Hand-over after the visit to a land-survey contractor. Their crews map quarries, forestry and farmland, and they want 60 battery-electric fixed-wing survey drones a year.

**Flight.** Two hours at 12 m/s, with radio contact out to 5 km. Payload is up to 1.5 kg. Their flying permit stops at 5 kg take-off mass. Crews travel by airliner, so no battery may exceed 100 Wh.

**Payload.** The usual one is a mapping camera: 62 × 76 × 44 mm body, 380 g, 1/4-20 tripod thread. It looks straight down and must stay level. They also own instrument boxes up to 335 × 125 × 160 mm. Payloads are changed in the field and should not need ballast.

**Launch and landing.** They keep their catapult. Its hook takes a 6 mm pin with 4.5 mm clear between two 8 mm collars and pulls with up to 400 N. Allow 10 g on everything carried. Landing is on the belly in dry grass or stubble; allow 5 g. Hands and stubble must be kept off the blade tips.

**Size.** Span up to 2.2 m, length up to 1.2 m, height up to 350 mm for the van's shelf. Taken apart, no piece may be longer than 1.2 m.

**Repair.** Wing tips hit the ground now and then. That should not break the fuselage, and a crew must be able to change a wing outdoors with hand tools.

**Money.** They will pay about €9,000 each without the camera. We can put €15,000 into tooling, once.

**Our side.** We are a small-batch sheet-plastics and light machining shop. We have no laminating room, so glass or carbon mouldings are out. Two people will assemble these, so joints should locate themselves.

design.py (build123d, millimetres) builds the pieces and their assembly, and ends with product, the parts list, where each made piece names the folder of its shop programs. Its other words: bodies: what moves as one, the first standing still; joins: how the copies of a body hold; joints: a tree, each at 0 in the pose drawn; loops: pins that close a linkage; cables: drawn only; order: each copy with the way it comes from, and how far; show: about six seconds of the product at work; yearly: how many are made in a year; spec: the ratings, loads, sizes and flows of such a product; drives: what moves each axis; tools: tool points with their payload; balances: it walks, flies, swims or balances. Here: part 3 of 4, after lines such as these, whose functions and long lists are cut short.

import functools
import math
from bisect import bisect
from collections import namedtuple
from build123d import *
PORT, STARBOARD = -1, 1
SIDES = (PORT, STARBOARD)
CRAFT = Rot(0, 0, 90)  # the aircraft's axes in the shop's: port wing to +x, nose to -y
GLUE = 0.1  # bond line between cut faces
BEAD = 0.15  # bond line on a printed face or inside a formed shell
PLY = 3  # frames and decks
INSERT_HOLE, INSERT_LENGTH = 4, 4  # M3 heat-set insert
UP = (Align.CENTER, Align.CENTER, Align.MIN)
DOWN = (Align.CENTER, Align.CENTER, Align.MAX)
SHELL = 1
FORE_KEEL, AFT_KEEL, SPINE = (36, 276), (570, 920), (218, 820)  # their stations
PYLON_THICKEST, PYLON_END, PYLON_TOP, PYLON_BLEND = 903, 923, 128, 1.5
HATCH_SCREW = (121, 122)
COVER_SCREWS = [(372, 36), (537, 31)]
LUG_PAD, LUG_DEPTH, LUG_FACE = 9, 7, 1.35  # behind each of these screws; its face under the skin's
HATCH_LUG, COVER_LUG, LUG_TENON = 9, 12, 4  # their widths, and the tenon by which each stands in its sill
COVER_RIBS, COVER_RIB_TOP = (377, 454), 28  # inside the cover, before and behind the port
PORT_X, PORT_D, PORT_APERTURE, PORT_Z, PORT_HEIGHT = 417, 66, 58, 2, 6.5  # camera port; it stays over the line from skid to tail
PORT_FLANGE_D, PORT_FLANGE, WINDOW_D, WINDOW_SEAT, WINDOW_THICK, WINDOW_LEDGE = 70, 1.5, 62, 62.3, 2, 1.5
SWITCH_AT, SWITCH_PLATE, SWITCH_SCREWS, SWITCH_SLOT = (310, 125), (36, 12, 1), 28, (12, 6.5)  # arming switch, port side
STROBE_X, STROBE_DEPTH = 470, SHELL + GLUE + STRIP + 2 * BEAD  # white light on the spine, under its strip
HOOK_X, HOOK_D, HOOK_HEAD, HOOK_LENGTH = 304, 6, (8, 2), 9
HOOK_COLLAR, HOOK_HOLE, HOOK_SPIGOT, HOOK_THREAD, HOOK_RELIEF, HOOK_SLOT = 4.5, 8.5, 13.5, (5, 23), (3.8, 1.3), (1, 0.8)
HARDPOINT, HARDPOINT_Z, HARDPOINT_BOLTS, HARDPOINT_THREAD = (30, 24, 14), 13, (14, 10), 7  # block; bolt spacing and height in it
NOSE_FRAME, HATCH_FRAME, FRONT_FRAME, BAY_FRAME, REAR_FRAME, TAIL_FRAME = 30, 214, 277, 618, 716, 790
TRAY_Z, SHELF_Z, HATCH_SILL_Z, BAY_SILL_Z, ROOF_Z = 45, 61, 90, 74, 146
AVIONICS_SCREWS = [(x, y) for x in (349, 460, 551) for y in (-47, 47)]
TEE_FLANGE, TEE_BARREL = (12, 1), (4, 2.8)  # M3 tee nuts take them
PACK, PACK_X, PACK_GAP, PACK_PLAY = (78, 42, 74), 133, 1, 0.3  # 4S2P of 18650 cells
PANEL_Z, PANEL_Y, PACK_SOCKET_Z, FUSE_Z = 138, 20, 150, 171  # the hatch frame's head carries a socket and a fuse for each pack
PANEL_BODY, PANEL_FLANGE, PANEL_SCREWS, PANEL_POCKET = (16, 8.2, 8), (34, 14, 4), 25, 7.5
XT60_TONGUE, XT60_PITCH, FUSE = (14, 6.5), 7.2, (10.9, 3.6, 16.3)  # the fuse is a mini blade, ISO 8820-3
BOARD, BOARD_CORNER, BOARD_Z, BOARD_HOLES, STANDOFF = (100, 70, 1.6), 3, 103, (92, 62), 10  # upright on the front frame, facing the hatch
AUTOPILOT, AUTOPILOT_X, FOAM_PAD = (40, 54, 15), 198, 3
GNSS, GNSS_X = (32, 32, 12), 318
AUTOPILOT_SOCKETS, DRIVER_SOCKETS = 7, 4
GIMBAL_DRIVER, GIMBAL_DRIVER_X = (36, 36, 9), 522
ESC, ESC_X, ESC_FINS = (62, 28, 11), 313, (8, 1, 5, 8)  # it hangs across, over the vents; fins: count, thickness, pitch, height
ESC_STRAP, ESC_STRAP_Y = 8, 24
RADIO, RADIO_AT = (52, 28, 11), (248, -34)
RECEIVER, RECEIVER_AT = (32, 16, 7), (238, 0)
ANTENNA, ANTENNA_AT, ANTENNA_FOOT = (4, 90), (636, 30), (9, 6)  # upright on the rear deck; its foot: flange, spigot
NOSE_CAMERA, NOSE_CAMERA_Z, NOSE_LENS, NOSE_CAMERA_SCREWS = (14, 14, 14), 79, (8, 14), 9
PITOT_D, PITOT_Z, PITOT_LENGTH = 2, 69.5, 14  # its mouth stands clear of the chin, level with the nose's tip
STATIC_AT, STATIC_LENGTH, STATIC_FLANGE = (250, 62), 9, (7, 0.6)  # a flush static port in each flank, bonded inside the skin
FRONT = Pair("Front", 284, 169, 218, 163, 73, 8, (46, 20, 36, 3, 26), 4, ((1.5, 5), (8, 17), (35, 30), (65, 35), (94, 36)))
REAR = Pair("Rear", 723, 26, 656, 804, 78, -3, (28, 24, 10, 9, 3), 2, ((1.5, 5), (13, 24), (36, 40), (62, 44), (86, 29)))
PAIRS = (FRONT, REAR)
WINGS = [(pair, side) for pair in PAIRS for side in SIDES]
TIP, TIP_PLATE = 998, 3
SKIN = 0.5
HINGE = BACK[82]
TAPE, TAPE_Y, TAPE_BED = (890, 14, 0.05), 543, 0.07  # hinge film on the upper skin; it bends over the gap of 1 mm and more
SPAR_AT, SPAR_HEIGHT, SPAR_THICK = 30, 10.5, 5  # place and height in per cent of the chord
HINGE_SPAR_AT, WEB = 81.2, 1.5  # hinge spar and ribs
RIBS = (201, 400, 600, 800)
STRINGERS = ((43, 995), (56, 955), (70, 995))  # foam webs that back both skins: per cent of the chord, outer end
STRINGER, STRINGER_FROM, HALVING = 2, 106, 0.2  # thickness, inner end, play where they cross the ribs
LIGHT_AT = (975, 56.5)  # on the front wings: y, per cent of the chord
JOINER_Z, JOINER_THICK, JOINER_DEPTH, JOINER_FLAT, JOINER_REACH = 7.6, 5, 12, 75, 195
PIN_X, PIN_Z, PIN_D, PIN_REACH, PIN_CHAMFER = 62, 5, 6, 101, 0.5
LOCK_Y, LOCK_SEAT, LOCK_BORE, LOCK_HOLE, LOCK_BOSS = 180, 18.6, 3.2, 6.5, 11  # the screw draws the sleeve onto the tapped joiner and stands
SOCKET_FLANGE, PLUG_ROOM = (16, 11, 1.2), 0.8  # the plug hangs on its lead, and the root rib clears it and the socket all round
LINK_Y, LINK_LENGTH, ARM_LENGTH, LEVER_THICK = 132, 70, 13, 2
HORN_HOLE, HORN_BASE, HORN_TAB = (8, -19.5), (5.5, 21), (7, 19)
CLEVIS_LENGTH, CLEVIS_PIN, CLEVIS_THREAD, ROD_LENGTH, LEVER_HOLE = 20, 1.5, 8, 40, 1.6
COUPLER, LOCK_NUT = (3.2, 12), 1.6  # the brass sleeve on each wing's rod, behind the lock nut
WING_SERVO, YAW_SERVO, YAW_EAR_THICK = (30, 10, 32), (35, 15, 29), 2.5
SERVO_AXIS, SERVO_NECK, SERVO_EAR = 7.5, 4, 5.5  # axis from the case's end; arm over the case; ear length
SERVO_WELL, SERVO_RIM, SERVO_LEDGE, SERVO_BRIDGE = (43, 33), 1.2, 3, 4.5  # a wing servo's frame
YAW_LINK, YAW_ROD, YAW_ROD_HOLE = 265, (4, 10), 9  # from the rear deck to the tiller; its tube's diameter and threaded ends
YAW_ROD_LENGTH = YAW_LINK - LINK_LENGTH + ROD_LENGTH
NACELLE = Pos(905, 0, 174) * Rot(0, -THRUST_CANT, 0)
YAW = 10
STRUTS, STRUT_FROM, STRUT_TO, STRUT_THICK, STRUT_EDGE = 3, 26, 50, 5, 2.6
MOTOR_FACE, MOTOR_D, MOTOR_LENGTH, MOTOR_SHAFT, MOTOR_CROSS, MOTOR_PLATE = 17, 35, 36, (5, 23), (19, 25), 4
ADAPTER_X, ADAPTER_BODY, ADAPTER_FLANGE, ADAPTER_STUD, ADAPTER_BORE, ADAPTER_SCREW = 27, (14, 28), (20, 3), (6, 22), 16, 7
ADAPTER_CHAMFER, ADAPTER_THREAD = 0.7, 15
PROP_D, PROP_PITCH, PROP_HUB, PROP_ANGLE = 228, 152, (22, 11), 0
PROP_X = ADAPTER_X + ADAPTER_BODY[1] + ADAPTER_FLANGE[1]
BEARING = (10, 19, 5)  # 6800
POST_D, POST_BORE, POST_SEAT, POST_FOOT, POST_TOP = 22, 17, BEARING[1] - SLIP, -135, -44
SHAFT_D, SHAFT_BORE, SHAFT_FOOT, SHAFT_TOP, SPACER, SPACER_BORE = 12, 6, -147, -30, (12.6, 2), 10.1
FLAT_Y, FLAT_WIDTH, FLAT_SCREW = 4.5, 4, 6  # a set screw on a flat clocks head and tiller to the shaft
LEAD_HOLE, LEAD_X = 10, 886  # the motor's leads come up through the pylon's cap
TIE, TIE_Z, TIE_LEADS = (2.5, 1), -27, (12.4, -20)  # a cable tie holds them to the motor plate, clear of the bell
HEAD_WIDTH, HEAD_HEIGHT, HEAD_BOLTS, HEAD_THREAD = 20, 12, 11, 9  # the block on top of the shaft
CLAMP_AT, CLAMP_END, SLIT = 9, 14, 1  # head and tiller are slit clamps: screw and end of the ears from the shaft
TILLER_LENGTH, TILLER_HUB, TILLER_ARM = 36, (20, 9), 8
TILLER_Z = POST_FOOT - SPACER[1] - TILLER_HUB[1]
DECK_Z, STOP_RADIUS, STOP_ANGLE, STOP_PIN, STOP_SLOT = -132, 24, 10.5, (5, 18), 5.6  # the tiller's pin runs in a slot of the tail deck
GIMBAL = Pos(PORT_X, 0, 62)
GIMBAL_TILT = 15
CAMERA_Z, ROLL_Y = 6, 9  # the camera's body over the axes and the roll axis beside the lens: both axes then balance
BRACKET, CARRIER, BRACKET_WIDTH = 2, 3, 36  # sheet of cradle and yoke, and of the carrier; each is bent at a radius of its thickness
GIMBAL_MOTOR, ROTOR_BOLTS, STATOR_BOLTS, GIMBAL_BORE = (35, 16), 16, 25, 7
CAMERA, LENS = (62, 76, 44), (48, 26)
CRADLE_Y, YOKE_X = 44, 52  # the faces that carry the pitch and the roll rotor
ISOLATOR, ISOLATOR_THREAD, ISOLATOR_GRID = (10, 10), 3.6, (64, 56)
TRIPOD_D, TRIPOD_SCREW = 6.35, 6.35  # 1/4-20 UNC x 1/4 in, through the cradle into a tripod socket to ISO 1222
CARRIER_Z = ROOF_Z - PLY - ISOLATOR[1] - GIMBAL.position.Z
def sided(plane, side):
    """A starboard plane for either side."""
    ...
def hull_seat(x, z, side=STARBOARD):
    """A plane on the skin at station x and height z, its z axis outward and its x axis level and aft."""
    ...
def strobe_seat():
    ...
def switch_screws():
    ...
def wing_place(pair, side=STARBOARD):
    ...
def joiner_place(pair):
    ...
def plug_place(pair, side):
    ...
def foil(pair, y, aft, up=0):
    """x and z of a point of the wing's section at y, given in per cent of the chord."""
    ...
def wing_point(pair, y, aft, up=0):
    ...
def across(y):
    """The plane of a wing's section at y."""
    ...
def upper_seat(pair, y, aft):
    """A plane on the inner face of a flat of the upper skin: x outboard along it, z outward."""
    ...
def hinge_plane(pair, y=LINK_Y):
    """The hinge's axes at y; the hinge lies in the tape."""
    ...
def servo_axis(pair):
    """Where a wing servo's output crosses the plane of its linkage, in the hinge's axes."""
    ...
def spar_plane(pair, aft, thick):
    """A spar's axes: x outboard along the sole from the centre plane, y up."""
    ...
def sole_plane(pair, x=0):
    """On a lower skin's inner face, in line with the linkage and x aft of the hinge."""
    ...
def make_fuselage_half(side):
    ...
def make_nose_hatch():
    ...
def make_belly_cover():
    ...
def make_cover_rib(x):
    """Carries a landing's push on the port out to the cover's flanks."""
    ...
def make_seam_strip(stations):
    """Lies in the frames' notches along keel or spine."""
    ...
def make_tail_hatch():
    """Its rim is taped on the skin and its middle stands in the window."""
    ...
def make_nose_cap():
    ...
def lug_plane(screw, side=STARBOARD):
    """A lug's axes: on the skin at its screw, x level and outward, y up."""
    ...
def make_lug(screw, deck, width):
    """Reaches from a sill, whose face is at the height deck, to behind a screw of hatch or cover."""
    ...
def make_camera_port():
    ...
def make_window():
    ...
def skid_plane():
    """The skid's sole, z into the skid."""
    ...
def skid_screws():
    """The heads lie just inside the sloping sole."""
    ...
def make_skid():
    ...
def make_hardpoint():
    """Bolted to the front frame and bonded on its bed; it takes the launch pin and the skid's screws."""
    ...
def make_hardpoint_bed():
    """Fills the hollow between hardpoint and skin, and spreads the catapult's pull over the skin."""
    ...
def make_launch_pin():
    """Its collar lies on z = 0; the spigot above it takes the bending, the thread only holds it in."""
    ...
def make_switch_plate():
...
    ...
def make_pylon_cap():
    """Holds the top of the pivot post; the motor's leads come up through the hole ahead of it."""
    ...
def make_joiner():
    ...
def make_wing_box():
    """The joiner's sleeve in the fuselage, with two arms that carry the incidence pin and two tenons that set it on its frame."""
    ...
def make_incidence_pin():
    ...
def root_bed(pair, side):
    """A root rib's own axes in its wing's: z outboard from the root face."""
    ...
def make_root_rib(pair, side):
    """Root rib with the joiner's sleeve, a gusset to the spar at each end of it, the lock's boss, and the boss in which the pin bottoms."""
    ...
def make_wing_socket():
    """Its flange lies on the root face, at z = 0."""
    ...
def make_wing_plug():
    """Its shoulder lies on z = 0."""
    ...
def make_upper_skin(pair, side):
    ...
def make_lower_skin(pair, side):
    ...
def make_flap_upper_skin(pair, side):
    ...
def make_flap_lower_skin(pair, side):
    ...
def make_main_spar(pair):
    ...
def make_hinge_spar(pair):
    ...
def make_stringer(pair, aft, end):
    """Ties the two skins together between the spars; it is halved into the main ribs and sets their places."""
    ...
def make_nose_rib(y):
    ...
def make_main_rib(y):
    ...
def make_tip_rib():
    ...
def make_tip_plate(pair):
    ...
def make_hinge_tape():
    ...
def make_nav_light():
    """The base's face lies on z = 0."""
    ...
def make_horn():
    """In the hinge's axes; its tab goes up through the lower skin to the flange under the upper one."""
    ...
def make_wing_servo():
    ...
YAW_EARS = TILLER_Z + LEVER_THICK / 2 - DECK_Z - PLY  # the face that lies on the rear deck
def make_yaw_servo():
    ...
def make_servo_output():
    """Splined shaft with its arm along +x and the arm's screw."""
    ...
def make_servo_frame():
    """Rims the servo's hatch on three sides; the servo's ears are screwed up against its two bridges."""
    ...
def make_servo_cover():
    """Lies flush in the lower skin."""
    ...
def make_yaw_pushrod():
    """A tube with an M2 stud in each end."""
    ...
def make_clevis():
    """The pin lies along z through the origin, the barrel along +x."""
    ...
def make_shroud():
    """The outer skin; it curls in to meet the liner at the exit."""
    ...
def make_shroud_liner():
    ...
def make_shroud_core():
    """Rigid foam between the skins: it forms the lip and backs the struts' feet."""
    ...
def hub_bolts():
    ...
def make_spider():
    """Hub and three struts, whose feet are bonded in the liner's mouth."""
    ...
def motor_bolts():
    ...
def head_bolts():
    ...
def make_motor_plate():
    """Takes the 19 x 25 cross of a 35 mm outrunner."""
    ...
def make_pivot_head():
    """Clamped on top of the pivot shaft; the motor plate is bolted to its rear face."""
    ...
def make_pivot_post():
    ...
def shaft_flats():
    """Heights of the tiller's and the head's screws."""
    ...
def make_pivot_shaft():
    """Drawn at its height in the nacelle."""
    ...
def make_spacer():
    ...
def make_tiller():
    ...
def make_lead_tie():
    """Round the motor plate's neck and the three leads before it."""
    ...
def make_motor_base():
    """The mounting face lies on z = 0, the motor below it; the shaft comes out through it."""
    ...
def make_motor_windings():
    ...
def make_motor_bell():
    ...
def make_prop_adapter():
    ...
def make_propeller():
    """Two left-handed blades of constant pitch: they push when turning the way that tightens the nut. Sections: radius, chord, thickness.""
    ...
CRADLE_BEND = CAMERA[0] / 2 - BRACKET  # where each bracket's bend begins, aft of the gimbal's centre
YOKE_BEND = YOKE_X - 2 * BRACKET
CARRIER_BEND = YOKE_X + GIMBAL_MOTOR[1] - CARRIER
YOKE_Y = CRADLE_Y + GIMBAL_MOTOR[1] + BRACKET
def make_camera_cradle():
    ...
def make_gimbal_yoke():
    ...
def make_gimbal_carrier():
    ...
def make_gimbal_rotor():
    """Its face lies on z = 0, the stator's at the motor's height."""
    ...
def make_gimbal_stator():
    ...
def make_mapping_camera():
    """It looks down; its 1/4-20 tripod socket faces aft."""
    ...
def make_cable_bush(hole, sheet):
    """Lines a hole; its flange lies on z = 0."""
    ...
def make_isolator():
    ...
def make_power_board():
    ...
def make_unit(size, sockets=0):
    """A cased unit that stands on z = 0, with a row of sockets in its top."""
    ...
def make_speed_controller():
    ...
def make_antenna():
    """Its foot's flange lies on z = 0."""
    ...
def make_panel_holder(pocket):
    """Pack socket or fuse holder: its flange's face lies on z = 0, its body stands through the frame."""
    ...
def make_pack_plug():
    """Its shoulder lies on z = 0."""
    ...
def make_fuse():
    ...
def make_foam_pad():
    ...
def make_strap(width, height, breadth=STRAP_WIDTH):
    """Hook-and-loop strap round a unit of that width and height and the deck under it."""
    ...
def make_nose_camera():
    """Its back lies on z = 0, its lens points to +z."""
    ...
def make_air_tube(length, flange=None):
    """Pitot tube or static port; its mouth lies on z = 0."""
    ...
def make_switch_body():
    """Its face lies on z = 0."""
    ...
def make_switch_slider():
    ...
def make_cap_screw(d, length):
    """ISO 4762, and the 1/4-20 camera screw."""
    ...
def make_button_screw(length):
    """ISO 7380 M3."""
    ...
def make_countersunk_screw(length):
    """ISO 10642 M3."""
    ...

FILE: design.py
def make_pan_screw(d, length):
    """ISO 7045 M2, and the 2.2 tapping screw."""
    with BuildPart() as screw:
        Cylinder(d / 2, length, align=DOWN)
        Cylinder(d / 2 + 1, 0.8 * d, align=UP)
        fillet(screw.edges().group_by(Axis.Z)[-1], 0.8)
        with Locations((0, 0, 0.8 * d)):
            with PolarLocations(0, 2, 0, 180):
                Box(d, 0.5, 1, align=DOWN, mode=Mode.SUBTRACT)
    return screw.part


def make_set_screw(d, length):
    """ISO 4026."""
    with BuildPart() as screw:
        Cylinder(d / 2, length, align=DOWN)
        chamfer(screw.edges().group_by(Axis.Z)[0], 0.12 * d)
        with BuildSketch():
            RegularPolygon(d / 4, 6, major_radius=False)
        extrude(amount=-2, mode=Mode.SUBTRACT)
    return screw.part


def make_nut(d, flats, height, collar=0):
    """ISO 4032; with a collar ISO 7040; a long one is a standoff."""
    with BuildPart() as nut:
        with BuildSketch():
            RegularPolygon(flats / 2, 6, major_radius=False)
        extrude(amount=height)
        Cylinder(0.46 * flats, height + collar, align=UP)
        Cylinder(d / 2, height + collar, align=UP, mode=Mode.SUBTRACT)
    return nut.part


def make_tee_nut():
    """Its flange lies on z = 0; the four prongs that bite into the plywood are left out."""
    with BuildPart() as nut:
        Cylinder(TEE_FLANGE[0] / 2, TEE_FLANGE[1], align=UP)
        Cylinder(TEE_BARREL[0] / 2, TEE_BARREL[1], align=DOWN)
        Cylinder(1.5, 4 * PLY, mode=Mode.SUBTRACT)
    return nut.part


def make_ring(bore, outside, height, align=UP):
    """Washer, insert, sleeve or bearing ring."""
    with BuildPart() as ring:
        Cylinder(outside / 2, height, align=align)
        Cylinder(bore / 2, height, align=align, mode=Mode.SUBTRACT)
    return ring.part


def make_rod(d, length, align=UP):
    """Dowel pin or threaded rod."""
    with BuildPart() as rod:
        Cylinder(d / 2, length, align=align)
        chamfer(rod.edges().filter_by(GeomType.CIRCLE), d / 10)
    return rod.part


# ================================================================ Places
def handed(plane, side, thick=0):
    """The place, on either side, of a flat piece that stands so thick on a starboard plane."""
    if side == STARBOARD:
        return plane.location
    mirrored = sided(plane.offset(thick), side)
    return Plane(mirrored.origin, mirrored.x_dir, -mirrored.z_dir).location


def in_wings(plane_of, thick=None, pairs=PAIRS):
    """A place in each wing; with thick, that of a flat piece."""
    place = lambda plane, side: sided(plane, side).location if thick is None else handed(plane, side, thick)
    return [CRAFT * wing_place(pair, side) * place(plane_of(pair), side) for pair in pairs for side in SIDES]


def rib_places(y, thick):
    return in_wings(lambda pair: across(y + thick / 2).shift_origin((foil(pair, y, 0).X, y + thick / 2, 0)), thick)


def stringer_places(pair, k):
    return in_wings(lambda pair: spar_plane(pair, STRINGERS[k][0], STRINGER), STRINGER, [pair])


def tip_places(pair):
    return in_wings(lambda pair: Plane(wing_point(pair, TIP, 0), (1, 0, 0), (0, -1, 0)).offset(-GLUE - TIP_PLATE), TIP_PLATE, [pair])


def link_plane(pair):
    """The plane of a wing's linkage: origin on the hinge, x aft, y up, z inboard."""
    hinge = hinge_plane(pair)
    return Plane(hinge.origin, hinge.x_dir, -hinge.y_dir)


def servo_plane(pair):
    return link_plane(pair).shift_origin(hinge_plane(pair).from_local_coords(servo_axis(pair)))


def servo_floor(pair, x=WING_SERVO[0] / 2 - SERVO_AXIS, z=-WING_SERVO[1] / 2 - SERVO_RIM):
    """A level plane at the middle of a wing servo's width, x aft of its output and z above it."""
    return Plane(hinge_plane(pair).location * Pos(servo_axis(pair) + Vector(x, SERVO_NECK + WING_SERVO[2] / 2, z)))


def pushrod_plane(pair):
    """At the pin in the servo's arm, x toward the horn's."""
    start, end = (hinge_plane(pair).from_local_coords(p) for p in (servo_axis(pair) - Vector(0, 0, ARM_LENGTH), (HORN_HOLE[0], 0, HORN_HOLE[1])))
    return Plane(start, end - start, link_plane(pair).z_dir)


def station(x):
    return CRAFT * Plane.YZ.offset(x).location


def level(z, x=0, y=0):
    return CRAFT * Pos(x, y, z)


def facing(place, way, x=0, y=0, z=0):
    """A screw's place within another: its head points that way."""
    return place * Plane((x, y, z), z_dir=way).location


def wing_spot(pair, side, y, aft, up):
    """A point of a wing in the aircraft's axes."""
    point = wing_point(pair, y, aft, up)
    return (wing_place(pair, side) * Pos(point.X, side * y, point.Z)).position


def on_panel(height, forward=0):
    """Places on the hatch frame's head, so far forward of its rear face."""
    return [CRAFT * Plane((HATCH_FRAME + PLY - forward, y, z), (0, 1, 0), FORE).location for y, z in panel_places(height)]


def on_deck(x, y):
    return CRAFT * deck_plane().location * Pos(x, y, PLY)


FORE, AFT, ABOVE, BELOW = (-1, 0, 0), (1, 0, 0), (0, 0, 1), (0, 0, -1)
POD = CRAFT * NACELLE
MOTOR_SEAT = POD * Plane.YZ.offset(MOTOR_FACE).location
PROP_SEAT = POD * Plane.YZ.offset(PROP_X).location
PITCH_SEAT = CRAFT * GIMBAL * Plane((0, CRADLE_Y, 0), (1, 0, 0), (0, 1, 0)).location
ROLL_SEAT = CRAFT * GIMBAL * Pos(0, ROLL_Y, 0) * Plane.YZ.offset(YOKE_X).location
SWITCH_SEAT = CRAFT * hull_seat(*SWITCH_AT, PORT).location
BOARD_SEAT = Plane((FRONT_FRAME - STANDOFF, 0, BOARD_Z), (0, 1, 0), FORE)  # its row of headers lies on top, the packs' sockets to port
ESC_SEAT = CRAFT * Plane((ESC_X, 0, SHELF_Z), (0, 1, 0), BELOW).location
TRAY_TOP, ROOF_TOP = TRAY_Z + PLY, ROOF_Z + PLY
LUG_SCREWS = [(screw, side) for screw in (HATCH_SCREW, *COVER_SCREWS) for side in SIDES]
HINGES = in_wings(link_plane, 0)
OUTPUTS = [place * Rot(0, 0, -90) for place in in_wings(servo_plane, 0)]
OUTPUTS = [place * Rot(90 - 90 * side, 0, 0) for place, (_, side) in zip(OUTPUTS, WINGS)] + [POD * yaw_servo_place() * Rot(0, 0, 90)]
PUSHRODS = in_wings(pushrod_plane, 0) + [POD * Pos(-YAW_LINK, -TILLER_LENGTH, TILLER_Z + LEVER_THICK / 2)]
ROD_ENDS = [place * end for place, length in zip(PUSHRODS, [LINK_LENGTH] * 4 + [YAW_LINK]) for end in (Pos(), Pos(length, 0, 0) * Rot(0, 0, 180))]
LOCKS = [CRAFT * joiner_place(pair) * Pos(0, side * LOCK_Y, LOCK_SEAT) for pair, side in WINGS]

if __name__ == "__main__":
    hatch_lug, front_lug, rear_lug = make_lug(HATCH_SCREW, HATCH_SILL_Z + PLY, HATCH_LUG), *(make_lug(screw, BAY_SILL_Z, COVER_LUG) for screw in COVER_SCREWS)
    bay_sill, wing_box, joiner, incidence_pin = make_bay_sill(), make_wing_box(), make_joiner(), make_incidence_pin()
    socket, plug, bush, tee_nut = make_wing_socket(), make_wing_plug(), make_cable_bush(GIMBAL_BORE, BRACKET), make_tee_nut()
    main_spars, hinge_spars, tip_plates = ([make(pair) for pair in PAIRS] for make in (make_main_spar, make_hinge_spar, make_tip_plate))
    nose_ribs, main_ribs, tip_rib = [make_nose_rib(y) for y in RIBS], [make_main_rib(y) for y in RIBS], make_tip_rib()
    front_stringers, rear_stringers = ([make_stringer(pair, *stringer) for stringer in STRINGERS] for pair in PAIRS)
    tape, horn, servo_frame = make_hinge_tape(), make_horn(), make_servo_frame()
    wing_servo, output, clevis = make_wing_servo(), make_servo_output(), make_clevis()
    light, pack, spacer, isolator, rotor, stator = make_nav_light(), make_unit(PACK), make_spacer(), make_isolator(), make_gimbal_rotor(), make_gimbal_stator()
    inner_ring, outer_ring = make_ring(BEARING[0], 12.9, BEARING[2]), make_ring(13.4, *BEARING[1:])
    insert, standoff, coupler = make_ring(3, INSERT_HOLE, INSERT_LENGTH, DOWN), make_nut(3, 5.5, STANDOFF), make_ring(2, *COUPLER)
    clevis_pin, pushrod, servo_cover = make_rod(CLEVIS_PIN, 4), make_rod(2, ROD_LENGTH, DOWN), make_servo_cover()
    button_6, button_8, button_10, skid_screw = make_button_screw(6), make_button_screw(8), make_button_screw(10), make_countersunk_screw(16)
    cap_8, cap_10, cap_20 = (make_cap_screw(3, length) for length in (8, 10, 20))
    gimbal_screw, small_screw, ear_screw, small_nut = make_cap_screw(2.5, 5), make_cap_screw(2, 6), make_cap_screw(2, 8), make_nut(2, 4, LOCK_NUT)
    servo_screw, switch_screw, lock_screw, adapter_screw = make_pan_screw(2.2, 6.5), make_pan_screw(2, 5), make_button_screw(16), make_set_screw(4, 4)
    pack_socket, pack_plug, fuse_holder, fuse = make_panel_holder(XT60_TONGUE), make_pack_plug(), make_panel_holder(FUSE[:2]), make_fuse()
    pack_stop, washer, roll_screw = make_pack_stop(), make_ring(3.2, 7, 0.5), make_cap_screw(2.5, 6)
    static_port, flat_screw, controller_strap = make_air_tube(STATIC_LENGTH, STATIC_FLANGE), make_set_screw(3, FLAT_SCREW), make_strap(*ESC[1:], ESC_STRAP)
    hardpoint_bolts = [facing(CRAFT, FORE, FRONT_FRAME, side * HARDPOINT_BOLTS[0] / 2, HARDPOINT_Z + HARDPOINT_BOLTS[1]) for side in SIDES]
    bushes = [(seat, *face) for seat, sheet in ((ROLL_SEAT, CARRIER), (PITCH_SEAT, BRACKET)) for face in ((ABOVE, GIMBAL_MOTOR[1] + sheet), (BELOW, -BRACKET))]
    servo_ears = zip(*(in_wings(lambda pair: servo_floor(pair, x, -1)) for x in ear_holes(WING_SERVO)))
    wing = {key: CRAFT * wing_place(*key) for key in WINGS}
    motor_holes = lambda d: PolarLocations(d / 2, 4, 45).local_locations

    assembly = Compound(children=[
        CRAFT * make_fuselage_half(PORT),  # Port fuselage half-1
        CRAFT * make_fuselage_half(STARBOARD),  # Starboard fuselage half-1
        CRAFT * make_nose_cap(),  # Nose cap-1
        CRAFT * make_nose_hatch(),  # Nose hatch-1
        CRAFT * make_belly_cover(),  # Belly cover-1
        station(COVER_RIBS[0]) * make_cover_rib(COVER_RIBS[0]),  # Front cover rib-1
        station(COVER_RIBS[1]) * make_cover_rib(COVER_RIBS[1]),  # Rear cover rib-1
        CRAFT * make_tail_hatch(),  # Tail hatch-1
        CRAFT * make_seam_strip(FORE_KEEL),  # Fore keel strip-1
        CRAFT * make_seam_strip(AFT_KEEL),  # Aft keel strip-1
        CRAFT * make_seam_strip(SPINE),  # Spine strip-1
        *[CRAFT * lug_plane(HATCH_SCREW, side).location * hatch_lug for side in SIDES],  # Hatch lug
        *[CRAFT * lug_plane(COVER_SCREWS[0], side).location * front_lug for side in SIDES],  # Front cover lug
        *[CRAFT * lug_plane(COVER_SCREWS[1], side).location * rear_lug for side in SIDES],  # Rear cover lug
        *[CRAFT * hull_seat(*screw, side).offset(-LUG_FACE).location * insert for screw, side in LUG_SCREWS],  # Lug insert
        *[CRAFT * hull_seat(*screw, side).location * button_6 for screw, side in LUG_SCREWS[:2]],  # Hatch screw
        *[CRAFT * hull_seat(*screw, side).location * button_6 for screw, side in LUG_SCREWS[2:]],  # Cover screw
        level(PORT_Z, PORT_X) * make_camera_port(),  # Camera port-1
        level(PORT_Z + WINDOW_LEDGE, PORT_X) * make_window(),  # Window-1
        CRAFT * skid_plane().location * make_skid(),  # Skid-1
        *[CRAFT * place * skid_screw for place in skid_screws()],  # Skid screw
        level(HARDPOINT_Z, FRONT_FRAME + PLY) * make_hardpoint(),  # Hardpoint-1
        *[place * washer for place in hardpoint_bolts],  # Hardpoint washer
        *[place * Pos(0, 0, 0.5) * cap_8 for place in hardpoint_bolts],  # Hardpoint screw
        CRAFT * make_hardpoint_bed(),  # Hardpoint bed-1
        level(HARDPOINT_Z, HOOK_X) * make_launch_pin(),  # Launch pin-1
        level(HARDPOINT_Z + HARDPOINT[2], HOOK_X) * make_ring(5.3, 10, 1),  # Launch pin washer-1
        level(HARDPOINT_Z + HARDPOINT[2] + 1, HOOK_X) * make_nut(5, 8, 4.7, 1.5),  # Launch pin nut-1
        SWITCH_SEAT * make_switch_plate(),  # Switch plate-1
        SWITCH_SEAT * Pos(0, 0, -SHELL - BEAD) * make_switch_body(),  # Arming switch-1
        SWITCH_SEAT * Pos(0, 0, -SHELL - BEAD) * make_switch_slider(),  # Switch slider-1
        *[CRAFT * place * Pos(0, 0, SWITCH_PLATE[2]) * switch_screw for place in switch_screws()],  # Switch screw
        CRAFT * strobe_seat().offset(-STROBE_DEPTH).location * light,  # White light-1

        station(NOSE_FRAME) * make_nose_frame(),  # Nose frame-1
        station(HATCH_FRAME) * make_hatch_frame(),  # Hatch frame-1
        station(FRONT_FRAME) * make_front_frame(),  # Front frame-1
        station(BAY_FRAME) * make_bay_frame(),  # Bay frame-1
        station(REAR_FRAME) * make_rear_frame(),  # Rear frame-1
        station(TAIL_FRAME) * make_tail_frame(),  # Tail frame-1
        level(TRAY_Z) * make_battery_tray(),  # Battery tray-1
        *[level(TRAY_Z) * Plane.YZ.offset(x - PLY / 2).location * pack_stop for x in pack_stops()],  # Pack stop
        level(HATCH_SILL_Z) * make_hatch_sill(),  # Hatch sill-1
        *[CRAFT * handed(Plane.XY.offset(BAY_SILL_Z), side, PLY) * bay_sill for side in SIDES],  # Bay sill
        level(ROOF_Z) * make_bay_roof(),  # Bay roof-1
        *[level(ROOF_TOP, x, y) * tee_nut for x, y in AVIONICS_SCREWS],  # Roof nut
        level(SHELF_Z) * make_controller_shelf(),  # Controller shelf-1
        CRAFT * deck_plane().location * make_rear_deck(),  # Rear deck-1
        CRAFT * deck_plane().location * make_tail_deck(),  # Tail deck-1
        level(PYLON_TOP - PLY) * make_pylon_cap(),  # Pylon cap-1
        level(PYLON_TOP, LEAD_X) * make_cable_bush(LEAD_HOLE, PLY),  # Pylon bush-1

        *[CRAFT * joiner_place(pair) * wing_box for pair in PAIRS],  # Wing box
        *[CRAFT * joiner_place(pair) * Plane.YZ.offset(-JOINER_THICK / 2).location * joiner for pair in PAIRS],  # Joiner
        *[CRAFT * joiner_place(pair) * Pos(PIN_X, 0, PIN_Z) * Rot(90, 0, 0) * incidence_pin for pair in PAIRS],  # Incidence pin
        *[CRAFT * plug_place(*key) * socket for key in WINGS],  # Wing socket
        *[CRAFT * plug_place(*key) * Pos(0, 0, SOCKET_FLANGE[2]) * plug for key in WINGS],  # Wing plug
        *[place * lock_screw for place in LOCKS],  # Lock screw

        wing[FRONT, PORT] * make_upper_skin(FRONT, PORT),  # Front port upper skin-1
        wing[FRONT, PORT] * make_lower_skin(FRONT, PORT),  # Front port lower skin-1
        wing[FRONT, PORT] * make_flap_upper_skin(FRONT, PORT),  # Front port elevon top-1
        wing[FRONT, PORT] * make_flap_lower_skin(FRONT, PORT),  # Front port elevon bottom-1
        wing[FRONT, PORT] * root_bed(FRONT, PORT) * make_root_rib(FRONT, PORT),  # Front port root rib-1
        wing[FRONT, STARBOARD] * make_upper_skin(FRONT, STARBOARD),  # Front starboard upper skin-1
        wing[FRONT, STARBOARD] * make_lower_skin(FRONT, STARBOARD),  # Front starboard lower skin-1
        wing[FRONT, STARBOARD] * make_flap_upper_skin(FRONT, STARBOARD),  # Front starboard elevon top-1
        wing[FRONT, STARBOARD] * make_flap_lower_skin(FRONT, STARBOARD),  # Front starboard elevon bottom-1
        wing[FRONT, STARBOARD] * root_bed(FRONT, STARBOARD) * make_root_rib(FRONT, STARBOARD),  # Front starboard root rib-1
        wing[REAR, PORT] * make_upper_skin(REAR, PORT),  # Rear port upper skin-1
        wing[REAR, PORT] * make_lower_skin(REAR, PORT),  # Rear port lower skin-1
        wing[REAR, PORT] * make_flap_upper_skin(REAR, PORT),  # Rear port elevon top-1
        wing[REAR, PORT] * make_flap_lower_skin(REAR, PORT),  # Rear port elevon bottom-1
        wing[REAR, PORT] * root_bed(REAR, PORT) * make_root_rib(REAR, PORT),  # Rear port root rib-1
        wing[REAR, STARBOARD] * make_upper_skin(REAR, STARBOARD),  # Rear starboard upper skin-1
        wing[REAR, STARBOARD] * make_lower_skin(REAR, STARBOARD),  # Rear starboard lower skin-1
        wing[REAR, STARBOARD] * make_flap_upper_skin(REAR, STARBOARD),  # Rear starboard elevon top-1
        wing[REAR, STARBOARD] * make_flap_lower_skin(REAR, STARBOARD),  # Rear starboard elevon bottom-1
        wing[REAR, STARBOARD] * root_bed(REAR, STARBOARD) * make_root_rib(REAR, STARBOARD),  # Rear starboard root rib-1
        *[place * main_spars[0] for place in in_wings(lambda pair: spar_plane(pair, SPAR_AT, SPAR_THICK), SPAR_THICK, [FRONT])],  # Front main spar
        *[place * main_spars[1] for place in in_wings(lambda pair: spar_plane(pair, SPAR_AT, SPAR_THICK), SPAR_THICK, [REAR])],  # Rear main spar
        *[place * hinge_spars[0] for place in in_wings(lambda pair: spar_plane(pair, HINGE_SPAR_AT, WEB), WEB, [FRONT])],  # Front hinge spar
        *[place * hinge_spars[1] for place in in_wings(lambda pair: spar_plane(pair, HINGE_SPAR_AT, WEB), WEB, [REAR])],  # Rear hinge spar
        *[place * nose_ribs[0] for place in rib_places(RIBS[0], WEB)],  # Nose rib A
        *[place * nose_ribs[1] for place in rib_places(RIBS[1], WEB)],  # Nose rib B
        *[place * nose_ribs[2] for place in rib_places(RIBS[2], WEB)],  # Nose rib C
        *[place * nose_ribs[3] for place in rib_places(RIBS[3], WEB)],  # Nose rib D
        *[place * main_ribs[0] for place in rib_places(RIBS[0], WEB)],  # Main rib A
        *[place * main_ribs[1] for place in rib_places(RIBS[1], WEB)],  # Main rib B
        *[place * main_ribs[2] for place in rib_places(RIBS[2], WEB)],  # Main rib C
        *[place * main_ribs[3] for place in rib_places(RIBS[3], WEB)],  # Main rib D
        *[place * front_stringers[0] for place in stringer_places(FRONT, 0)],  # Front stringer A
        *[place * front_stringers[1] for place in stringer_places(FRONT, 1)],  # Front stringer B
        *[place * front_stringers[2] for place in stringer_places(FRONT, 2)],  # Front stringer C
        *[place * rear_stringers[0] for place in stringer_places(REAR, 0)],  # Rear stringer A
        *[place * rear_stringers[1] for place in stringer_places(REAR, 1)],  # Rear stringer B
        *[place * rear_stringers[2] for place in stringer_places(REAR, 2)],  # Rear stringer C
        *[place * tip_rib for place in rib_places(TIP - PLY / 2, PLY)],  # Tip rib
        *[place * tip_plates[0] for place in tip_places(FRONT)],  # Front tip plate
        *[place * tip_plates[1] for place in tip_places(REAR)],  # Rear tip plate
        *[place * tape for place in in_wings(lambda pair: upper_seat(pair, TAPE_Y, HINGE[0]).offset(SKIN + TAPE_BED))],  # Hinge tape
        in_wings(lambda pair: upper_seat(pair, *LIGHT_AT).offset(-GLUE))[0] * light,  # Red light-1
        in_wings(lambda pair: upper_seat(pair, *LIGHT_AT).offset(-GLUE))[1] * light,  # Green light-1

        *[place * Pos(0, 0, -LEVER_THICK / 2) * horn for place in HINGES],  # Horn
        *[place * Rot(0, 0, 90 - 90 * side) * servo_frame for place, (_, side) in zip(in_wings(servo_floor), WINGS)],  # Servo frame
        *[place * servo_cover for place in in_wings(lambda pair: sole_plane(pair, servo_axis(pair).X).offset(-SKIN), SKIN)],  # Servo cover
        *[place * wing_servo for place in in_wings(servo_plane)],  # Wing servo
        *[place * output for place in OUTPUTS[:4]],  # Wing servo arm
        *[facing(place, BELOW) * servo_screw for ears in servo_ears for place in ears],  # Wing servo screw
        POD * yaw_servo_place() * make_yaw_servo(),  # Yaw servo-1
        OUTPUTS[4] * output,  # Yaw servo arm-1
        *[facing(POD * yaw_servo_place(), BELOW, x, 0, YAW_EARS - YAW_EAR_THICK) * ear_screw for x in ear_holes(YAW_SERVO)],  # Yaw servo screw
        *[POD * yaw_servo_place() * Pos(x, 0, YAW_EARS + PLY) * small_nut for x in ear_holes(YAW_SERVO)],  # Yaw servo nut
        *[place * clevis for place in ROD_ENDS],  # Clevis
        *[facing(place, AFT, CLEVIS_LENGTH) * small_nut for place in ROD_ENDS],  # Clevis nut
        *[place * Pos(0, 0, -2) * clevis_pin for place in ROD_ENDS],  # Clevis pin
        *[facing(place, AFT, (LINK_LENGTH + ROD_LENGTH) / 2) * pushrod for place in PUSHRODS[:4]],  # Pushrod
        *[facing(place, AFT, CLEVIS_LENGTH + LOCK_NUT) * coupler for place in PUSHRODS[:4]],  # Rod coupler
        facing(PUSHRODS[4], AFT, YAW_LINK / 2) * make_yaw_pushrod(),  # Yaw pushrod-1

        POD * Pos(0, 0, POST_FOOT) * make_pivot_post(),  # Pivot post-1
        *[POD * Pos(0, 0, z) * outer_ring for z in (POST_FOOT, POST_TOP - BEARING[2])],  # Bearing outer ring
        *[POD * Pos(0, 0, z) * inner_ring for z in (POST_FOOT, POST_TOP - BEARING[2])],  # Bearing inner ring
        POD * make_pivot_shaft(),  # Pivot shaft-1
        *[POD * Pos(0, 0, z) * spacer for z in (POST_FOOT - SPACER[1], POST_TOP)],  # Spacer
        POD * Pos(0, 0, TILLER_Z) * make_tiller(),  # Tiller-1
        facing(POD, (0, 1, 0), CLAMP_AT, TILLER_HUB[0] / 2, shaft_flats()[0]) * cap_20,  # Tiller screw-1
        POD * Pos(-STOP_RADIUS, 0, TILLER_Z) * make_rod(*STOP_PIN),  # Stop pin-1
        POD * Pos(0, 0, SHAFT_TOP - HEAD_HEIGHT) * make_pivot_head(),  # Pivot head-1
        facing(POD, (0, 1, 0), -CLAMP_AT, HEAD_WIDTH / 2, shaft_flats()[1]) * cap_20,  # Head screw-1
        *[facing(POD, (0, 1, 0), 0, FLAT_Y + FLAT_SCREW, z) * flat_screw for z in shaft_flats()],  # Shaft screw
        MOTOR_SEAT * make_motor_plate(),  # Motor plate-1
        POD * Pos(0, 0, TIE_Z) * make_lead_tie(),  # Lead tie-1
        *[MOTOR_SEAT * Pos(*place, MOTOR_PLATE) * cap_10 for place in head_bolts()],  # Plate screw
        MOTOR_SEAT * make_motor_base(),  # Motor base-1
        MOTOR_SEAT * make_motor_windings(),  # Motor windings-1
        MOTOR_SEAT * make_motor_bell(),  # Motor bell-1
        *[MOTOR_SEAT * Pos(*place, MOTOR_PLATE) * cap_8 for place in motor_bolts()],  # Motor screw
        POD * make_spider(),  # Spider-1
        *[facing(MOTOR_SEAT, BELOW, place.X, place.Y, MOTOR_PLATE) * insert for place in hub_bolts()],  # Spider insert
        *[facing(MOTOR_SEAT, BELOW, place.X, place.Y) * cap_8 for place in hub_bolts()],  # Spider screw
        POD * make_shroud(),  # Shroud-1
        POD * make_shroud_liner(),  # Shroud liner-1
        POD * make_shroud_core(),  # Shroud core-1
        POD * Plane.YZ.offset(ADAPTER_X).location * make_prop_adapter(),  # Propeller adapter-1
        *[facing(POD, (0, side, 0), ADAPTER_X + ADAPTER_SCREW, side * (MOTOR_SHAFT[0] / 2 + 4)) * adapter_screw for side in SIDES],  # Adapter screw
        PROP_SEAT * Rot(0, 0, PROP_ANGLE) * make_propeller(),  # Propeller-1
        PROP_SEAT * Pos(0, 0, PROP_HUB[1]) * make_ring(6.4, 12, 1.6),  # Propeller washer-1
        PROP_SEAT * Pos(0, 0, PROP_HUB[1] + 1.6) * make_nut(6, 10, 5.2, 1.8),  # Propeller nut-1

        CRAFT * GIMBAL * Pos(0, 0, CAMERA_Z) * make_mapping_camera(),  # Mapping camera-1
        facing(CRAFT * GIMBAL, AFT, CAMERA[0] / 2 + BRACKET, 0, CAMERA_Z) * make_cap_screw(TRIPOD_D, TRIPOD_SCREW),  # Camera screw-1
        CRAFT * GIMBAL * Pos(CRADLE_BEND, CRADLE_Y, 0) * Plane.XZ.location * make_camera_cradle(),  # Camera cradle-1
        CRAFT * GIMBAL * Pos(YOKE_BEND, YOKE_Y, 0) * Plane.XZ.location * make_gimbal_yoke(),  # Gimbal yoke-1
        CRAFT * GIMBAL * Pos(CARRIER_BEND, ROLL_Y, CARRIER_Z) * Rot(180, 0, 0) * make_gimbal_carrier(),  # Gimbal carrier-1
        *[seat * rotor for seat in (ROLL_SEAT, PITCH_SEAT)],  # Gimbal rotor
        *[seat * stator for seat in (ROLL_SEAT, PITCH_SEAT)],  # Gimbal stator
        *[facing(seat * hole, BELOW, z=-BRACKET) * gimbal_screw for seat in (ROLL_SEAT, PITCH_SEAT) for hole in motor_holes(ROTOR_BOLTS)],  # Rotor screw
        *[ROLL_SEAT * hole * Pos(0, 0, GIMBAL_MOTOR[1] + CARRIER) * roll_screw for hole in motor_holes(STATOR_BOLTS)],  # Roll stator screw
        *[PITCH_SEAT * hole * Pos(0, 0, GIMBAL_MOTOR[1] + BRACKET) * gimbal_screw for hole in motor_holes(STATOR_BOLTS)],  # Pitch stator screw
        *[facing(seat, way, z=z) * bush for seat, way, z in bushes],  # Cable bush
        *[level(ROOF_Z - PLY - ISOLATOR[1], x, y) * isolator for x, y in isolator_places()],  # Isolator
        *[facing(CRAFT, BELOW, x, y, ROOF_Z - PLY - ISOLATOR[1] - CARRIER) * button_6 for x, y in isolator_places()],  # Carrier screw
        *[level(ROOF_Z, x, y) * button_6 for x, y in isolator_places()],  # Isolator screw
        level(ROOF_Z - PLY, GIMBAL_DRIVER_X) * Rot(180, 0, 0) * make_unit(GIMBAL_DRIVER, DRIVER_SOCKETS),  # Gimbal driver-1

        level(ROOF_Z - PLY) * make_avionics_tray(),  # Avionics tray-1
        *[facing(CRAFT, BELOW, x, y, ROOF_Z - PLY) * button_10 for x, y in AVIONICS_SCREWS],  # Tray screw
        *[facing(CRAFT, FORE, FRONT_FRAME, y, z) * standoff for y, z in board_posts()],  # Standoff
        *[facing(CRAFT, AFT, FRONT_FRAME + PLY, y, z) * button_8 for y, z in board_posts()],  # Standoff screw
        CRAFT * BOARD_SEAT.location * make_power_board(),  # Power board-1
        *[facing(CRAFT, FORE, FRONT_FRAME - STANDOFF - BOARD[2], y, z) * button_6 for y, z in board_posts()],  # Board screw
        level(TRAY_TOP, AUTOPILOT_X) * make_foam_pad(),  # Autopilot pad-1
        level(TRAY_TOP + FOAM_PAD, AUTOPILOT_X) * make_unit(AUTOPILOT, AUTOPILOT_SOCKETS),  # Autopilot-1
        level(ROOF_TOP, GNSS_X) * make_unit(GNSS, 1),  # Satellite receiver-1
        ESC_SEAT * make_speed_controller(),  # Speed controller-1
        *[ESC_SEAT * Pos(side * ESC_STRAP_Y, 0, 0) * controller_strap for side in SIDES],  # Controller strap
        level(TRAY_TOP, *RADIO_AT) * make_unit(RADIO, 1),  # Telemetry radio-1
        on_deck(*ANTENNA_AT) * make_antenna(),  # Antenna-1
        level(TRAY_TOP, *RECEIVER_AT) * make_unit(RECEIVER, 1),  # Pilot's receiver-1
        *[level(TRAY_TOP, PACK_X, side * (PACK[1] + PACK_GAP) / 2) * pack for side in SIDES],  # Battery pack
        level(TRAY_TOP, PACK_X) * make_strap(2 * PACK[1] + PACK_GAP, PACK[2]),  # Pack strap-1
        *[place * pack_socket for place in on_panel(PACK_SOCKET_Z)],  # Pack socket
        *[place * pack_plug for place in on_panel(PACK_SOCKET_Z, PANEL_BODY[2])],  # Pack plug
        *[place * fuse_holder for place in on_panel(FUSE_Z)],  # Fuse holder
        *[place * fuse for place in on_panel(FUSE_Z, PANEL_BODY[2] - PANEL_POCKET)],  # Fuse
        *[facing(CRAFT, FORE, HATCH_FRAME, y, z) * button_6 for y, z in panel_screws()],  # Panel screw
        CRAFT * Plane((NOSE_FRAME, 0, NOSE_CAMERA_Z), (0, -1, 0), FORE).location * make_nose_camera(),  # Nose camera-1
        *[facing(CRAFT, AFT, NOSE_FRAME + PLY, y, NOSE_CAMERA_Z + z) * small_screw for y, z in nose_camera_screws()],  # Nose camera screw
        facing(CRAFT, FORE, 0, 0, PITOT_Z) * make_air_tube(PITOT_LENGTH),  # Pitot tube-1
        *[CRAFT * hull_seat(*STATIC_AT, side).location * static_port for side in SIDES],  # Static port
    ])


# ================================================================ The product
def numbers(vector):
    return [round(value, 4) for value in vector]


def shop(*point):
    """A point or direction of the aircraft in the shop's axes."""
    return numbers((CRAFT * Pos(Vector(*point))).position)


def copies(name, last, first=1):
    return [f"{name}-{k}" for k in range(first, last + 1)]


def made(names, material, finish, **more):
    names = [names] if isinstance(names, str) else names
    return {name: {"folder": name.lower().replace(" ", "_"), "material": material, "finish": finish, **more} for name in names}

def unit(name, bought, material, finish, grams, **more):
    return {name: {"bought": bought, "material": material, "finish": finish, "grams": grams, **more}}


def threads(d, pitch, places, start, end, male=False):
    """Threads along z at each x, y."""
    return [{"male": male, "d": d, "pitch": pitch, "from": numbers((x, y, start)), "to": numbers((x, y, end))} for x, y, *_ in places]


def circle_of_four(d):
    return [Vector(d / 2, 0).rotate(Axis.Z, 45 + 90 * k) for k in range(4)]


def pivot(place):
    return {"at": numbers(place.position), "axis": numbers(Plane(place).z_dir)}


def hinge(name, on, place, limit=None, **more):
    return {"name": name, "type": "hinge", "on": on, "moves": name, **pivot(place), **({"range": [-limit, limit]} if limit else {}), **more}


def glued(piece, *others):
    return [[piece, other, "glue"] for other in others]


def put(names, way=None, travel=30, **more):
    """A step of the order; the way it comes from is a direction of the aircraft, or a screw's place."""
    step = {"put": [names] if isinstance(names, str) else names, **more}
    if way is not None:
        step.update({"from": numbers(Plane(way).z_dir) if isinstance(way, Location) else shop(Vector(way).normalized()), "travel": travel})
    return step


def group(name, *steps):
    return {"group": name, "steps": list(steps)}


def lead(d, colour, *stops):
    """A cable through points of the aircraft; a body's name among them carries those that follow it."""
    body, points = "airframe", []
    for stop in stops:
        if isinstance(stop, str):
            body = stop
        else:
            points.append((body, Vector(stop)))
    chords = [(b - a).normalized() for (_, a), (_, b) in zip(points, points[1:])]
    lengths = [(b - a).length for (_, a), (_, b) in zip(points, points[1:])]
    ways = [chords[0], *((a * math.sqrt(m) + b * math.sqrt(n)).normalized() for a, b, n, m in zip(chords, chords[1:], lengths, lengths[1:])), chords[-1]]
    return {"d": d, "finish": f"{colour} rubber", "through": [[body, shop(point), shop(way)] for (body, point), way in zip(points, ways)]}


WHITE, RED, BLACK, YELLOW = "white paint", "#a50f0f plastic", "black plastic", "yellow plastic"
ALLOY, STRONG_ALLOY, SHEET_ALLOY = "aluminium 6061-T6", "aluminium 7075-T6", "aluminium 5052-H32"
TITLES = [f"{pair.name} {'port' if side == PORT else 'starboard'}" for pair, side in WINGS]
AXES = [f"{title.lower()} elevon" for title in TITLES] + ["nacelle"]
HALVES = ["Port fuselage half-1", "Starboard fuselage half-1"]
FRAMES = [f"{name} frame-1" for name in ("Nose", "Hatch", "Front", "Bay", "Rear", "Tail")]
LUGS = [copy for name in ("Hatch lug", "Front cover lug", "Rear cover lug") for copy in copies(name, 2)]
RIB_NAMES = [f"{kind} rib {letter}" for kind in ("Nose", "Main") for letter in "ABCD"]
STRINGER_NAMES = {pair: [f"{pair.name} stringer {letter}" for letter in "ABC"] for pair in PAIRS}
STRIPS = ["Fore keel strip-1", "Aft keel strip-1", "Spine strip-1"]
PLYWOOD = [*(name[:-2] for name in FRAMES), "Battery tray", "Pack stop", "Hatch sill", "Bay sill", "Bay roof", "Avionics tray", "Controller shelf",
           "Rear deck", "Tail deck", "Pylon cap", "Front cover rib", "Rear cover rib", "Front hinge spar", "Rear hinge spar", *RIB_NAMES, "Tip rib"]
STANDARD = {  # medium thread locker on all in metal but those undone in the field: hatch, cover, tray and lock screws
    "INSERT M3x4": ["Lug insert", "Spider insert"], "ISO7380 M3x6": ["Carrier screw", "Isolator screw", "Board screw", "Panel screw"],
    "ISO7380 M3x8": ["Standoff screw"], "ISO7380 M3x10": ["Tray screw"], "ISO10642 M3x16": ["Skid screw"], "ISO7380 M3x16": ["Lock screw"],
    "ISO4762 M3x8": ["Hardpoint screw", "Motor screw", "Spider screw"], "ISO4762 M3x10": ["Plate screw"],
    "ISO4762 M2.5x5": ["Rotor screw", "Pitch stator screw"], "ISO4762 M2.5x6": ["Roll stator screw"],
    "ISO4762 M2x6": ["Nose camera screw"], "ISO7045 M2x5": ["Switch screw"], "TAPPING 2.2x6.5": ["Wing servo screw"],
    "ISO4762 M2x8": ["Yaw servo screw"], "ISO4032 M2": ["Yaw servo nut", "Clevis nut"],
    "ISO4026 M3x6": ["Shaft screw"], "ISO4026 M4x4": ["Adapter screw"], "ISO4762 M3x20": ["Tiller screw", "Head screw"],
    "ISO2338 1.5x4": ["Clevis pin"], "ISO2338 5x18": ["Stop pin"], "ROD M2x40": ["Pushrod"], "BEARING 6800": ["Bearing outer ring", "Bearing inner ring"],
    "ISO7089 M6": ["Propeller washer"], "ISO7040 M6": ["Propeller nut"], "ISO7089 M5": ["Launch pin washer"], "ISO7040 M5": ["Launch pin nut"],
    "ISO7089 M3": ["Hardpoint washer"],
}
MOTOR = "brushless outrunner motor 3536, 14.8 V, 900 rpm/V, 400 W"
GIMBAL_UNIT = "brushless gimbal motor 2806 with magnetic encoder, hollow shaft, 9 V, 0.06 N m"
WING_UNIT, YAW_UNIT = "digital wing servo 10 mm, metal gears, 6.5 V, 0.55 N m at 0.8 A", "digital mini servo 15 mm, metal gears, 6.5 V, 0.8 N m at 1.3 A"
SWITCH_UNIT = "slide switch with detents, 30 V 0.5 A"
FLANGE_THREADS = threads(3, 0.5, [(end * PANEL_SCREWS / 2, 0) for end in SIDES], 0, -PANEL_FLANGE[2])
STUD_END = PROP_X - ADAPTER_X + ADAPTER_STUD[1]

PIECES = {
    **made(("Port fuselage half", "Starboard fuselage half", "Nose hatch", "Belly cover"), "ABS", WHITE),
    **made([name[:-2] for name in STRIPS], "ABS", "white plastic"),
    **made(("Nose cap", "Tail hatch"), "resin", WHITE), **made("Skid", "ASA", "white plastic"),
    **made("Camera port", "ABS", "#26262b plastic"), **made("Switch plate", "ABS", BLACK),
    **made(("Hatch lug", "Front cover lug", "Rear cover lug", "Hardpoint bed", "Wing box", "Servo frame"), "ASA", "white plastic"),
    **made(PLYWOOD, "plywood", "plywood"),
    **made(("Front main spar", "Rear main spar"), "spruce", "spruce"), **made(STRINGER_NAMES[FRONT] + STRINGER_NAMES[REAR], "foam", "white plastic"),
    **made(("Front tip plate", "Rear tip plate", "Horn"), "ABS", "white plastic"), **made("Servo cover", "ABS", RED),
    **made(("Hardpoint", "Joiner", "Incidence pin", "Pivot post", "Spacer", "Tiller", "Pivot head"), ALLOY, "aluminium"),
    **made(("Pivot shaft", "Motor plate"), STRONG_ALLOY, "aluminium"),
    **made("Launch pin", "stainless steel 303", "stainless steel", threads=threads(HOOK_THREAD[0], 0.8, [(0, 0)], HOOK_THREAD[1], HOOK_SPIGOT, male=True)),
    **made("Propeller adapter", ALLOY, "aluminium", threads=threads(ADAPTER_STUD[0], 1, [(0, 0)], STUD_END, STUD_END - ADAPTER_THREAD + 1, male=True)),
    **made(("Shroud", "Shroud liner"), "ABS", "white plastic"), **made("Shroud core", "foam", "white plastic"), **made("Spider", "PETG", "white plastic"),
    **made(("Camera cradle", "Gimbal yoke", "Gimbal carrier"), SHEET_ALLOY, "black anodised aluminium"),
    **made("Power board", "FR4", "green"),
    **{name: {"bought": size} for size, names in STANDARD.items() for name in names},
    "Hatch screw": {"bought": "ISO7380 M3x6", "finish": WHITE}, "Cover screw": {"bought": "ISO7380 M3x6", "finish": "blackened steel"},
    **unit("Window", "optical window 62 x 2, tinted", "glass", "#3a3d46 plastic", 15),
    **unit("Arming switch", SWITCH_UNIT, "PA6", BLACK, 4, threads=threads(2, 0.4, [(side * SWITCH_SCREWS / 2, 0) for side in SIDES], 0, -4)),
    **unit("Switch slider", SWITCH_UNIT, "PA6", BLACK, 0.3),
    **unit("Wing socket", "keyed six-pin socket, 3 A", "PA6", BLACK, 1.5), **unit("Wing plug", "keyed six-pin plug, 3 A", "PA6", BLACK, 1.5),
    **unit("Hinge tape", "hinge tape 14 x 0.05, polyester film", "PET", "white plastic", 1, flexible=True),
    **unit("Wing servo", WING_UNIT, ALLOY, BLACK, 21), **unit("Wing servo arm", WING_UNIT, "PA6", BLACK, 2),
    **unit("Yaw servo", YAW_UNIT, ALLOY, BLACK, 32), **unit("Yaw servo arm", YAW_UNIT, "PA6", BLACK, 2),
    **unit("Clevis", "clevis M2", "steel", "zinc steel", 1,
           threads=[{"male": False, "d": 2, "pitch": 0.4, "from": [CLEVIS_LENGTH, 0, 0], "to": [CLEVIS_LENGTH - CLEVIS_THREAD, 0, 0]}]),
    **unit("Yaw pushrod", f"carbon pushrod 4 x 2 with M2 ends, {YAW_ROD_LENGTH} long", "carbon fibre", BLACK, 4.5,
           threads=[thread for end in SIDES for thread in threads(2, 0.4, [(0, 0)], end * YAW_ROD_LENGTH / 2,
                                                                  end * (YAW_ROD_LENGTH / 2 - YAW_ROD[1]), male=True)]),
    **unit("Rod coupler", "brass rod coupler M2 x 12", "brass", "brass", 0.5, threads=threads(2, 0.4, [(0, 0)], 0, COUPLER[1])),
    **unit("Roof nut", "tee nut M3, four prongs", "steel", "zinc steel", 1, threads=threads(3, 0.5, [(0, 0)], TEE_FLANGE[1], -TEE_BARREL[1])),
    **unit("Pylon bush", "nylon push-in cable bush for a 10 mm hole", "PA6", "white plastic", 0.2),
    **unit("Lead tie", "cable tie 2.5 x 100, nylon, 80 N", "PA6", BLACK, 0.2, flexible=True),
    **unit("Motor base", MOTOR, ALLOY, "black paint", 16, threads=threads(3, 0.5, motor_bolts(), 0, -6)),
    **unit("Motor windings", MOTOR, "copper", "copper", 55), **unit("Motor bell", MOTOR, "steel", "#1f7f96 paint", 45),
    **unit("Propeller", "beech pusher propeller 9 x 6", "beech", "beech", 14),
    **unit("Mapping camera", "mapping camera 24 MP with 35 mm lens, trigger input, exposure and video outputs, 9 V 5 W", ALLOY, BLACK, 380,
           threads=[{"male": False, "d": TRIPOD_D, "pitch": 1.27, "from": [CAMERA[0] / 2, 0, 0], "to": [CAMERA[0] / 2 - 6.5, 0, 0]}]),
    **unit("Camera screw", "socket head camera screw 1/4-20 x 1/4 in", "steel", "blackened steel", 4,
           threads=threads(TRIPOD_D, 1.27, [(0, 0)], 0, -TRIPOD_SCREW, male=True)),
    **unit("Gimbal rotor", GIMBAL_UNIT, "steel", "black paint", 20, threads=threads(2.5, 0.45, circle_of_four(ROTOR_BOLTS), 0, 4)),
    **unit("Gimbal stator", GIMBAL_UNIT, ALLOY, "black paint", 26,
           threads=threads(2.5, 0.45, circle_of_four(STATOR_BOLTS), GIMBAL_MOTOR[1], GIMBAL_MOTOR[1] - 4)),
    **unit("Isolator", "rubber vibration mount 10 x 10, M3 female-female", "rubber", "black rubber", 2,
           threads=threads(3, 0.5, [(0, 0)], 0, ISOLATOR_THREAD) + threads(3, 0.5, [(0, 0)], ISOLATOR[1], ISOLATOR[1] - ISOLATOR_THREAD)),
    **unit("Cable bush", "nylon push-in cable bush for a 7 mm hole", "PA6", BLACK, 0.09),
    **unit("Standoff", "hexagon standoff M3 x 10, female-female, 5.5 across flats", "brass", "brass", 1.6, threads=threads(3, 0.5, [(0, 0)], 0, STANDOFF)),
    **unit("Gimbal driver", "two-axis gimbal motor driver with inertial sensor, serial and camera ports, 9 V 1.5 A", "ABS", BLACK, 14),
    **unit("Autopilot", "autopilot with two inertial sensors, barometer and airspeed sensor, 5 V 2.5 W", "ABS", "#e8731a plastic", 38),
    **unit("Autopilot pad", "double-sided foam pad 3 mm", "foam", "dark grey plastic", 1),
    **unit("Satellite receiver", "GNSS receiver with patch antenna and compass, 5 V 0.5 W", "ABS", BLACK, 20),
    **unit("Speed controller", "brushless motor speed controller, freewheeling, with finned heat sink, 14.8 V 40 A", ALLOY, "#24408e plastic", 55),
    **unit("Telemetry radio", "900 MHz telemetry and video radio, 5 V 2 W", ALLOY, "aluminium", 22),
    **unit("Antenna", "900 MHz whip antenna with counterpoise and coaxial lead", "ABS", BLACK, 6),
    **unit("Pilot's receiver", "2.4 GHz manual-override receiver with two built-in antennas, 5 V 0.3 W", "ABS", BLACK, 6),
    **unit("Battery pack", "lithium-ion pack 14.8 V 6750 mAh 99 Wh with protection board and thermistor", "ABS", "#2b2f36 plastic", 500),
    **unit("Pack socket", "XT60 panel socket, 30 A", "PA6", YELLOW, 5, threads=FLANGE_THREADS), **unit("Pack plug", "XT60 plug, 30 A", "PA6", YELLOW, 3.5),
    **unit("Fuse holder", "panel holder for a mini blade fuse, 32 V 30 A", "PA6", BLACK, 4, threads=FLANGE_THREADS),
    **unit("Fuse", "mini blade fuse 32 V 30 A", "PA6", "green plastic", 0.6),
    **unit("Pack strap", "hook-and-loop strap 20 x 350", "fabric", "black fabric", 7, flexible=True),
    **unit("Controller strap", "hook-and-loop strap 8 x 120", "fabric", "black fabric", 0.8, flexible=True),
    **unit("Nose camera", "forward video camera 14 x 14, 5 V 0.7 W", "ABS", BLACK, 5, threads=threads(2, 0.4, nose_camera_screws(), 0, 5)),
    **unit("Pitot tube", "pitot tube 2 x 0.3", "brass", "brass", 0.2), **unit("Static port", "flanged static port 2 x 0.3", "brass", "brass", 0.3),
}
for colour in ("White", "Red", "Green"):
    PIECES.update(unit(f"{colour} light", f"navigation light, {colour.lower()} LED 1 W 40 lm with driver, 6.5 V", "PC", "clear", 1.5))
for title in TITLES:
    PIECES.update(**made(f"{title} upper skin", "ABS", "white plastic"), **made(f"{title} lower skin", "ABS", RED),
                  **made(f"{title} root rib", "ASA", "white plastic"),
                  **made(f"{title} elevon top", "ABS", "white plastic"), **made(f"{title} elevon bottom", "ABS", RED))

BODIES = {
    "airframe": [],
    "nacelle": ["Pivot shaft-1", *copies("Bearing inner ring", 2), *copies("Spacer", 2), "Tiller-1", "Tiller screw-1", "Stop pin-1",
                "Pivot head-1", "Head screw-1", *copies("Shaft screw", 2), "Motor plate-1", "Lead tie-1",
                *copies("Plate screw", 2), "Motor base-1", "Motor windings-1", *copies("Motor screw", 4), "Spider-1",
                *copies("Spider insert", STRUTS), *copies("Spider screw", STRUTS), "Shroud-1", "Shroud liner-1", "Shroud core-1"],
    "propeller": ["Motor bell-1", "Propeller adapter-1", *copies("Adapter screw", 2), "Propeller-1", "Propeller washer-1", "Propeller nut-1"],
    "gimbal roll": ["Gimbal rotor-1", "Gimbal yoke-1", *copies("Rotor screw", 4), "Gimbal stator-2", *copies("Pitch stator screw", 4),
                    *copies("Cable bush", 3, 2)],
    "gimbal pitch": ["Gimbal rotor-2", "Camera cradle-1", *copies("Rotor screw", 8, 5), "Cable bush-4", "Mapping camera-1", "Camera screw-1"],
    "arming switch": ["Switch slider-1"],
}
JOINTS = [
    hinge("nacelle", "airframe", POD, YAW),
    hinge("propeller", "nacelle", PROP_SEAT),
    hinge("gimbal roll", "airframe", ROLL_SEAT, GIMBAL_TILT),
    hinge("gimbal pitch", "gimbal roll", PITCH_SEAT, GIMBAL_TILT),
    {"name": "arming switch", "type": "slide", "on": "airframe", "moves": "arming switch", "at": numbers(SWITCH_SEAT.position),
     "axis": numbers(Plane(SWITCH_SEAT).x_dir),
     "range": [-5, 0], "holds_by": ["Switch slider-1", "Arming switch-1"]},
]
JOINS = [
    *glued(*HALVES),
    *(join for half in HALVES for join in glued(half, *FRAMES, *STRIPS, "Battery tray-1", "Hatch sill-1", "Bay roof-1", "Rear deck-1", "Tail deck-1",
                                                "Pylon cap-1", "Hardpoint bed-1")),
    *glued(STRIPS[0], "Hatch frame-1"), *glued(STRIPS[1], *FRAMES[3:]), *glued(STRIPS[2], "Front frame-1"),
    *glued("Nose cap-1", *HALVES), *glued("White light-1", STRIPS[2]),  # set in silicone, which lets go for a repair
    *glued(HALVES[0], "Bay sill-1", "Wing socket-1", "Wing socket-3", "Static port-1"),
    *glued(HALVES[1], "Bay sill-2", "Wing socket-2", "Wing socket-4", "Static port-2"),
    *glued("Battery tray-1", "Hatch frame-1", "Front frame-1", *copies("Pack stop", 2)), *glued("Hatch sill-1", "Hatch frame-1", *LUGS[:2]),
    *glued("Bay roof-1", "Front frame-1", "Bay frame-1"), *glued("Controller shelf-1", "Front frame-1"),
    *glued("Bay sill-1", "Front frame-1", "Bay frame-1", *LUGS[2::2]), *glued("Bay sill-2", "Front frame-1", "Bay frame-1", *LUGS[3::2]),
    *glued("Rear deck-1", "Bay frame-1", "Rear frame-1", "Antenna-1", *copies("Yaw servo nut", 2)),
    *glued("Tail deck-1", "Tail frame-1", "Pivot post-1"), *glued("Pylon cap-1", "Pivot post-1"), *glued("Hardpoint-1", "Hardpoint bed-1"),
    *glued("Wing box-1", "Front frame-1", "Incidence pin-1"), *glued("Wing box-2", "Rear frame-1", "Tail frame-1", "Incidence pin-2"),
    *glued("Belly cover-1", "Front cover rib-1", "Rear cover rib-1"),
    *glued("Camera port-1", "Belly cover-1", "Window-1"), *glued("Nose cap-1", "Pitot tube-1"),
    *glued("Shroud core-1", "Shroud-1", "Shroud liner-1"), *glued("Shroud liner-1", "Shroud-1", "Spider-1"),
    *glued("Pivot shaft-1", *copies("Bearing inner ring", 2)),  # with retaining compound
    *([ring, "Pivot post-1", "press"] for ring in copies("Bearing outer ring", 2)), ["Stop pin-1", "Tiller-1", "press"],
    *([nut, "Bay roof-1", "press"] for nut in copies("Roof nut", 6)),
    ["Tiller-1", "Pivot shaft-1", "clamp"], ["Pivot head-1", "Pivot shaft-1", "clamp"], ["Lead tie-1", "Motor plate-1", "tie"],
    # Double-sided tape, which peels off when a unit is changed or the tail is opened
    *glued("Battery tray-1", "Telemetry radio-1", "Pilot's receiver-1", "Autopilot pad-1"), *glued("Autopilot pad-1", "Autopilot-1"),
    *glued("Bay roof-1", "Satellite receiver-1"), *glued("Avionics tray-1", "Gimbal driver-1"), *glued("Tail hatch-1", HALVES[1]),
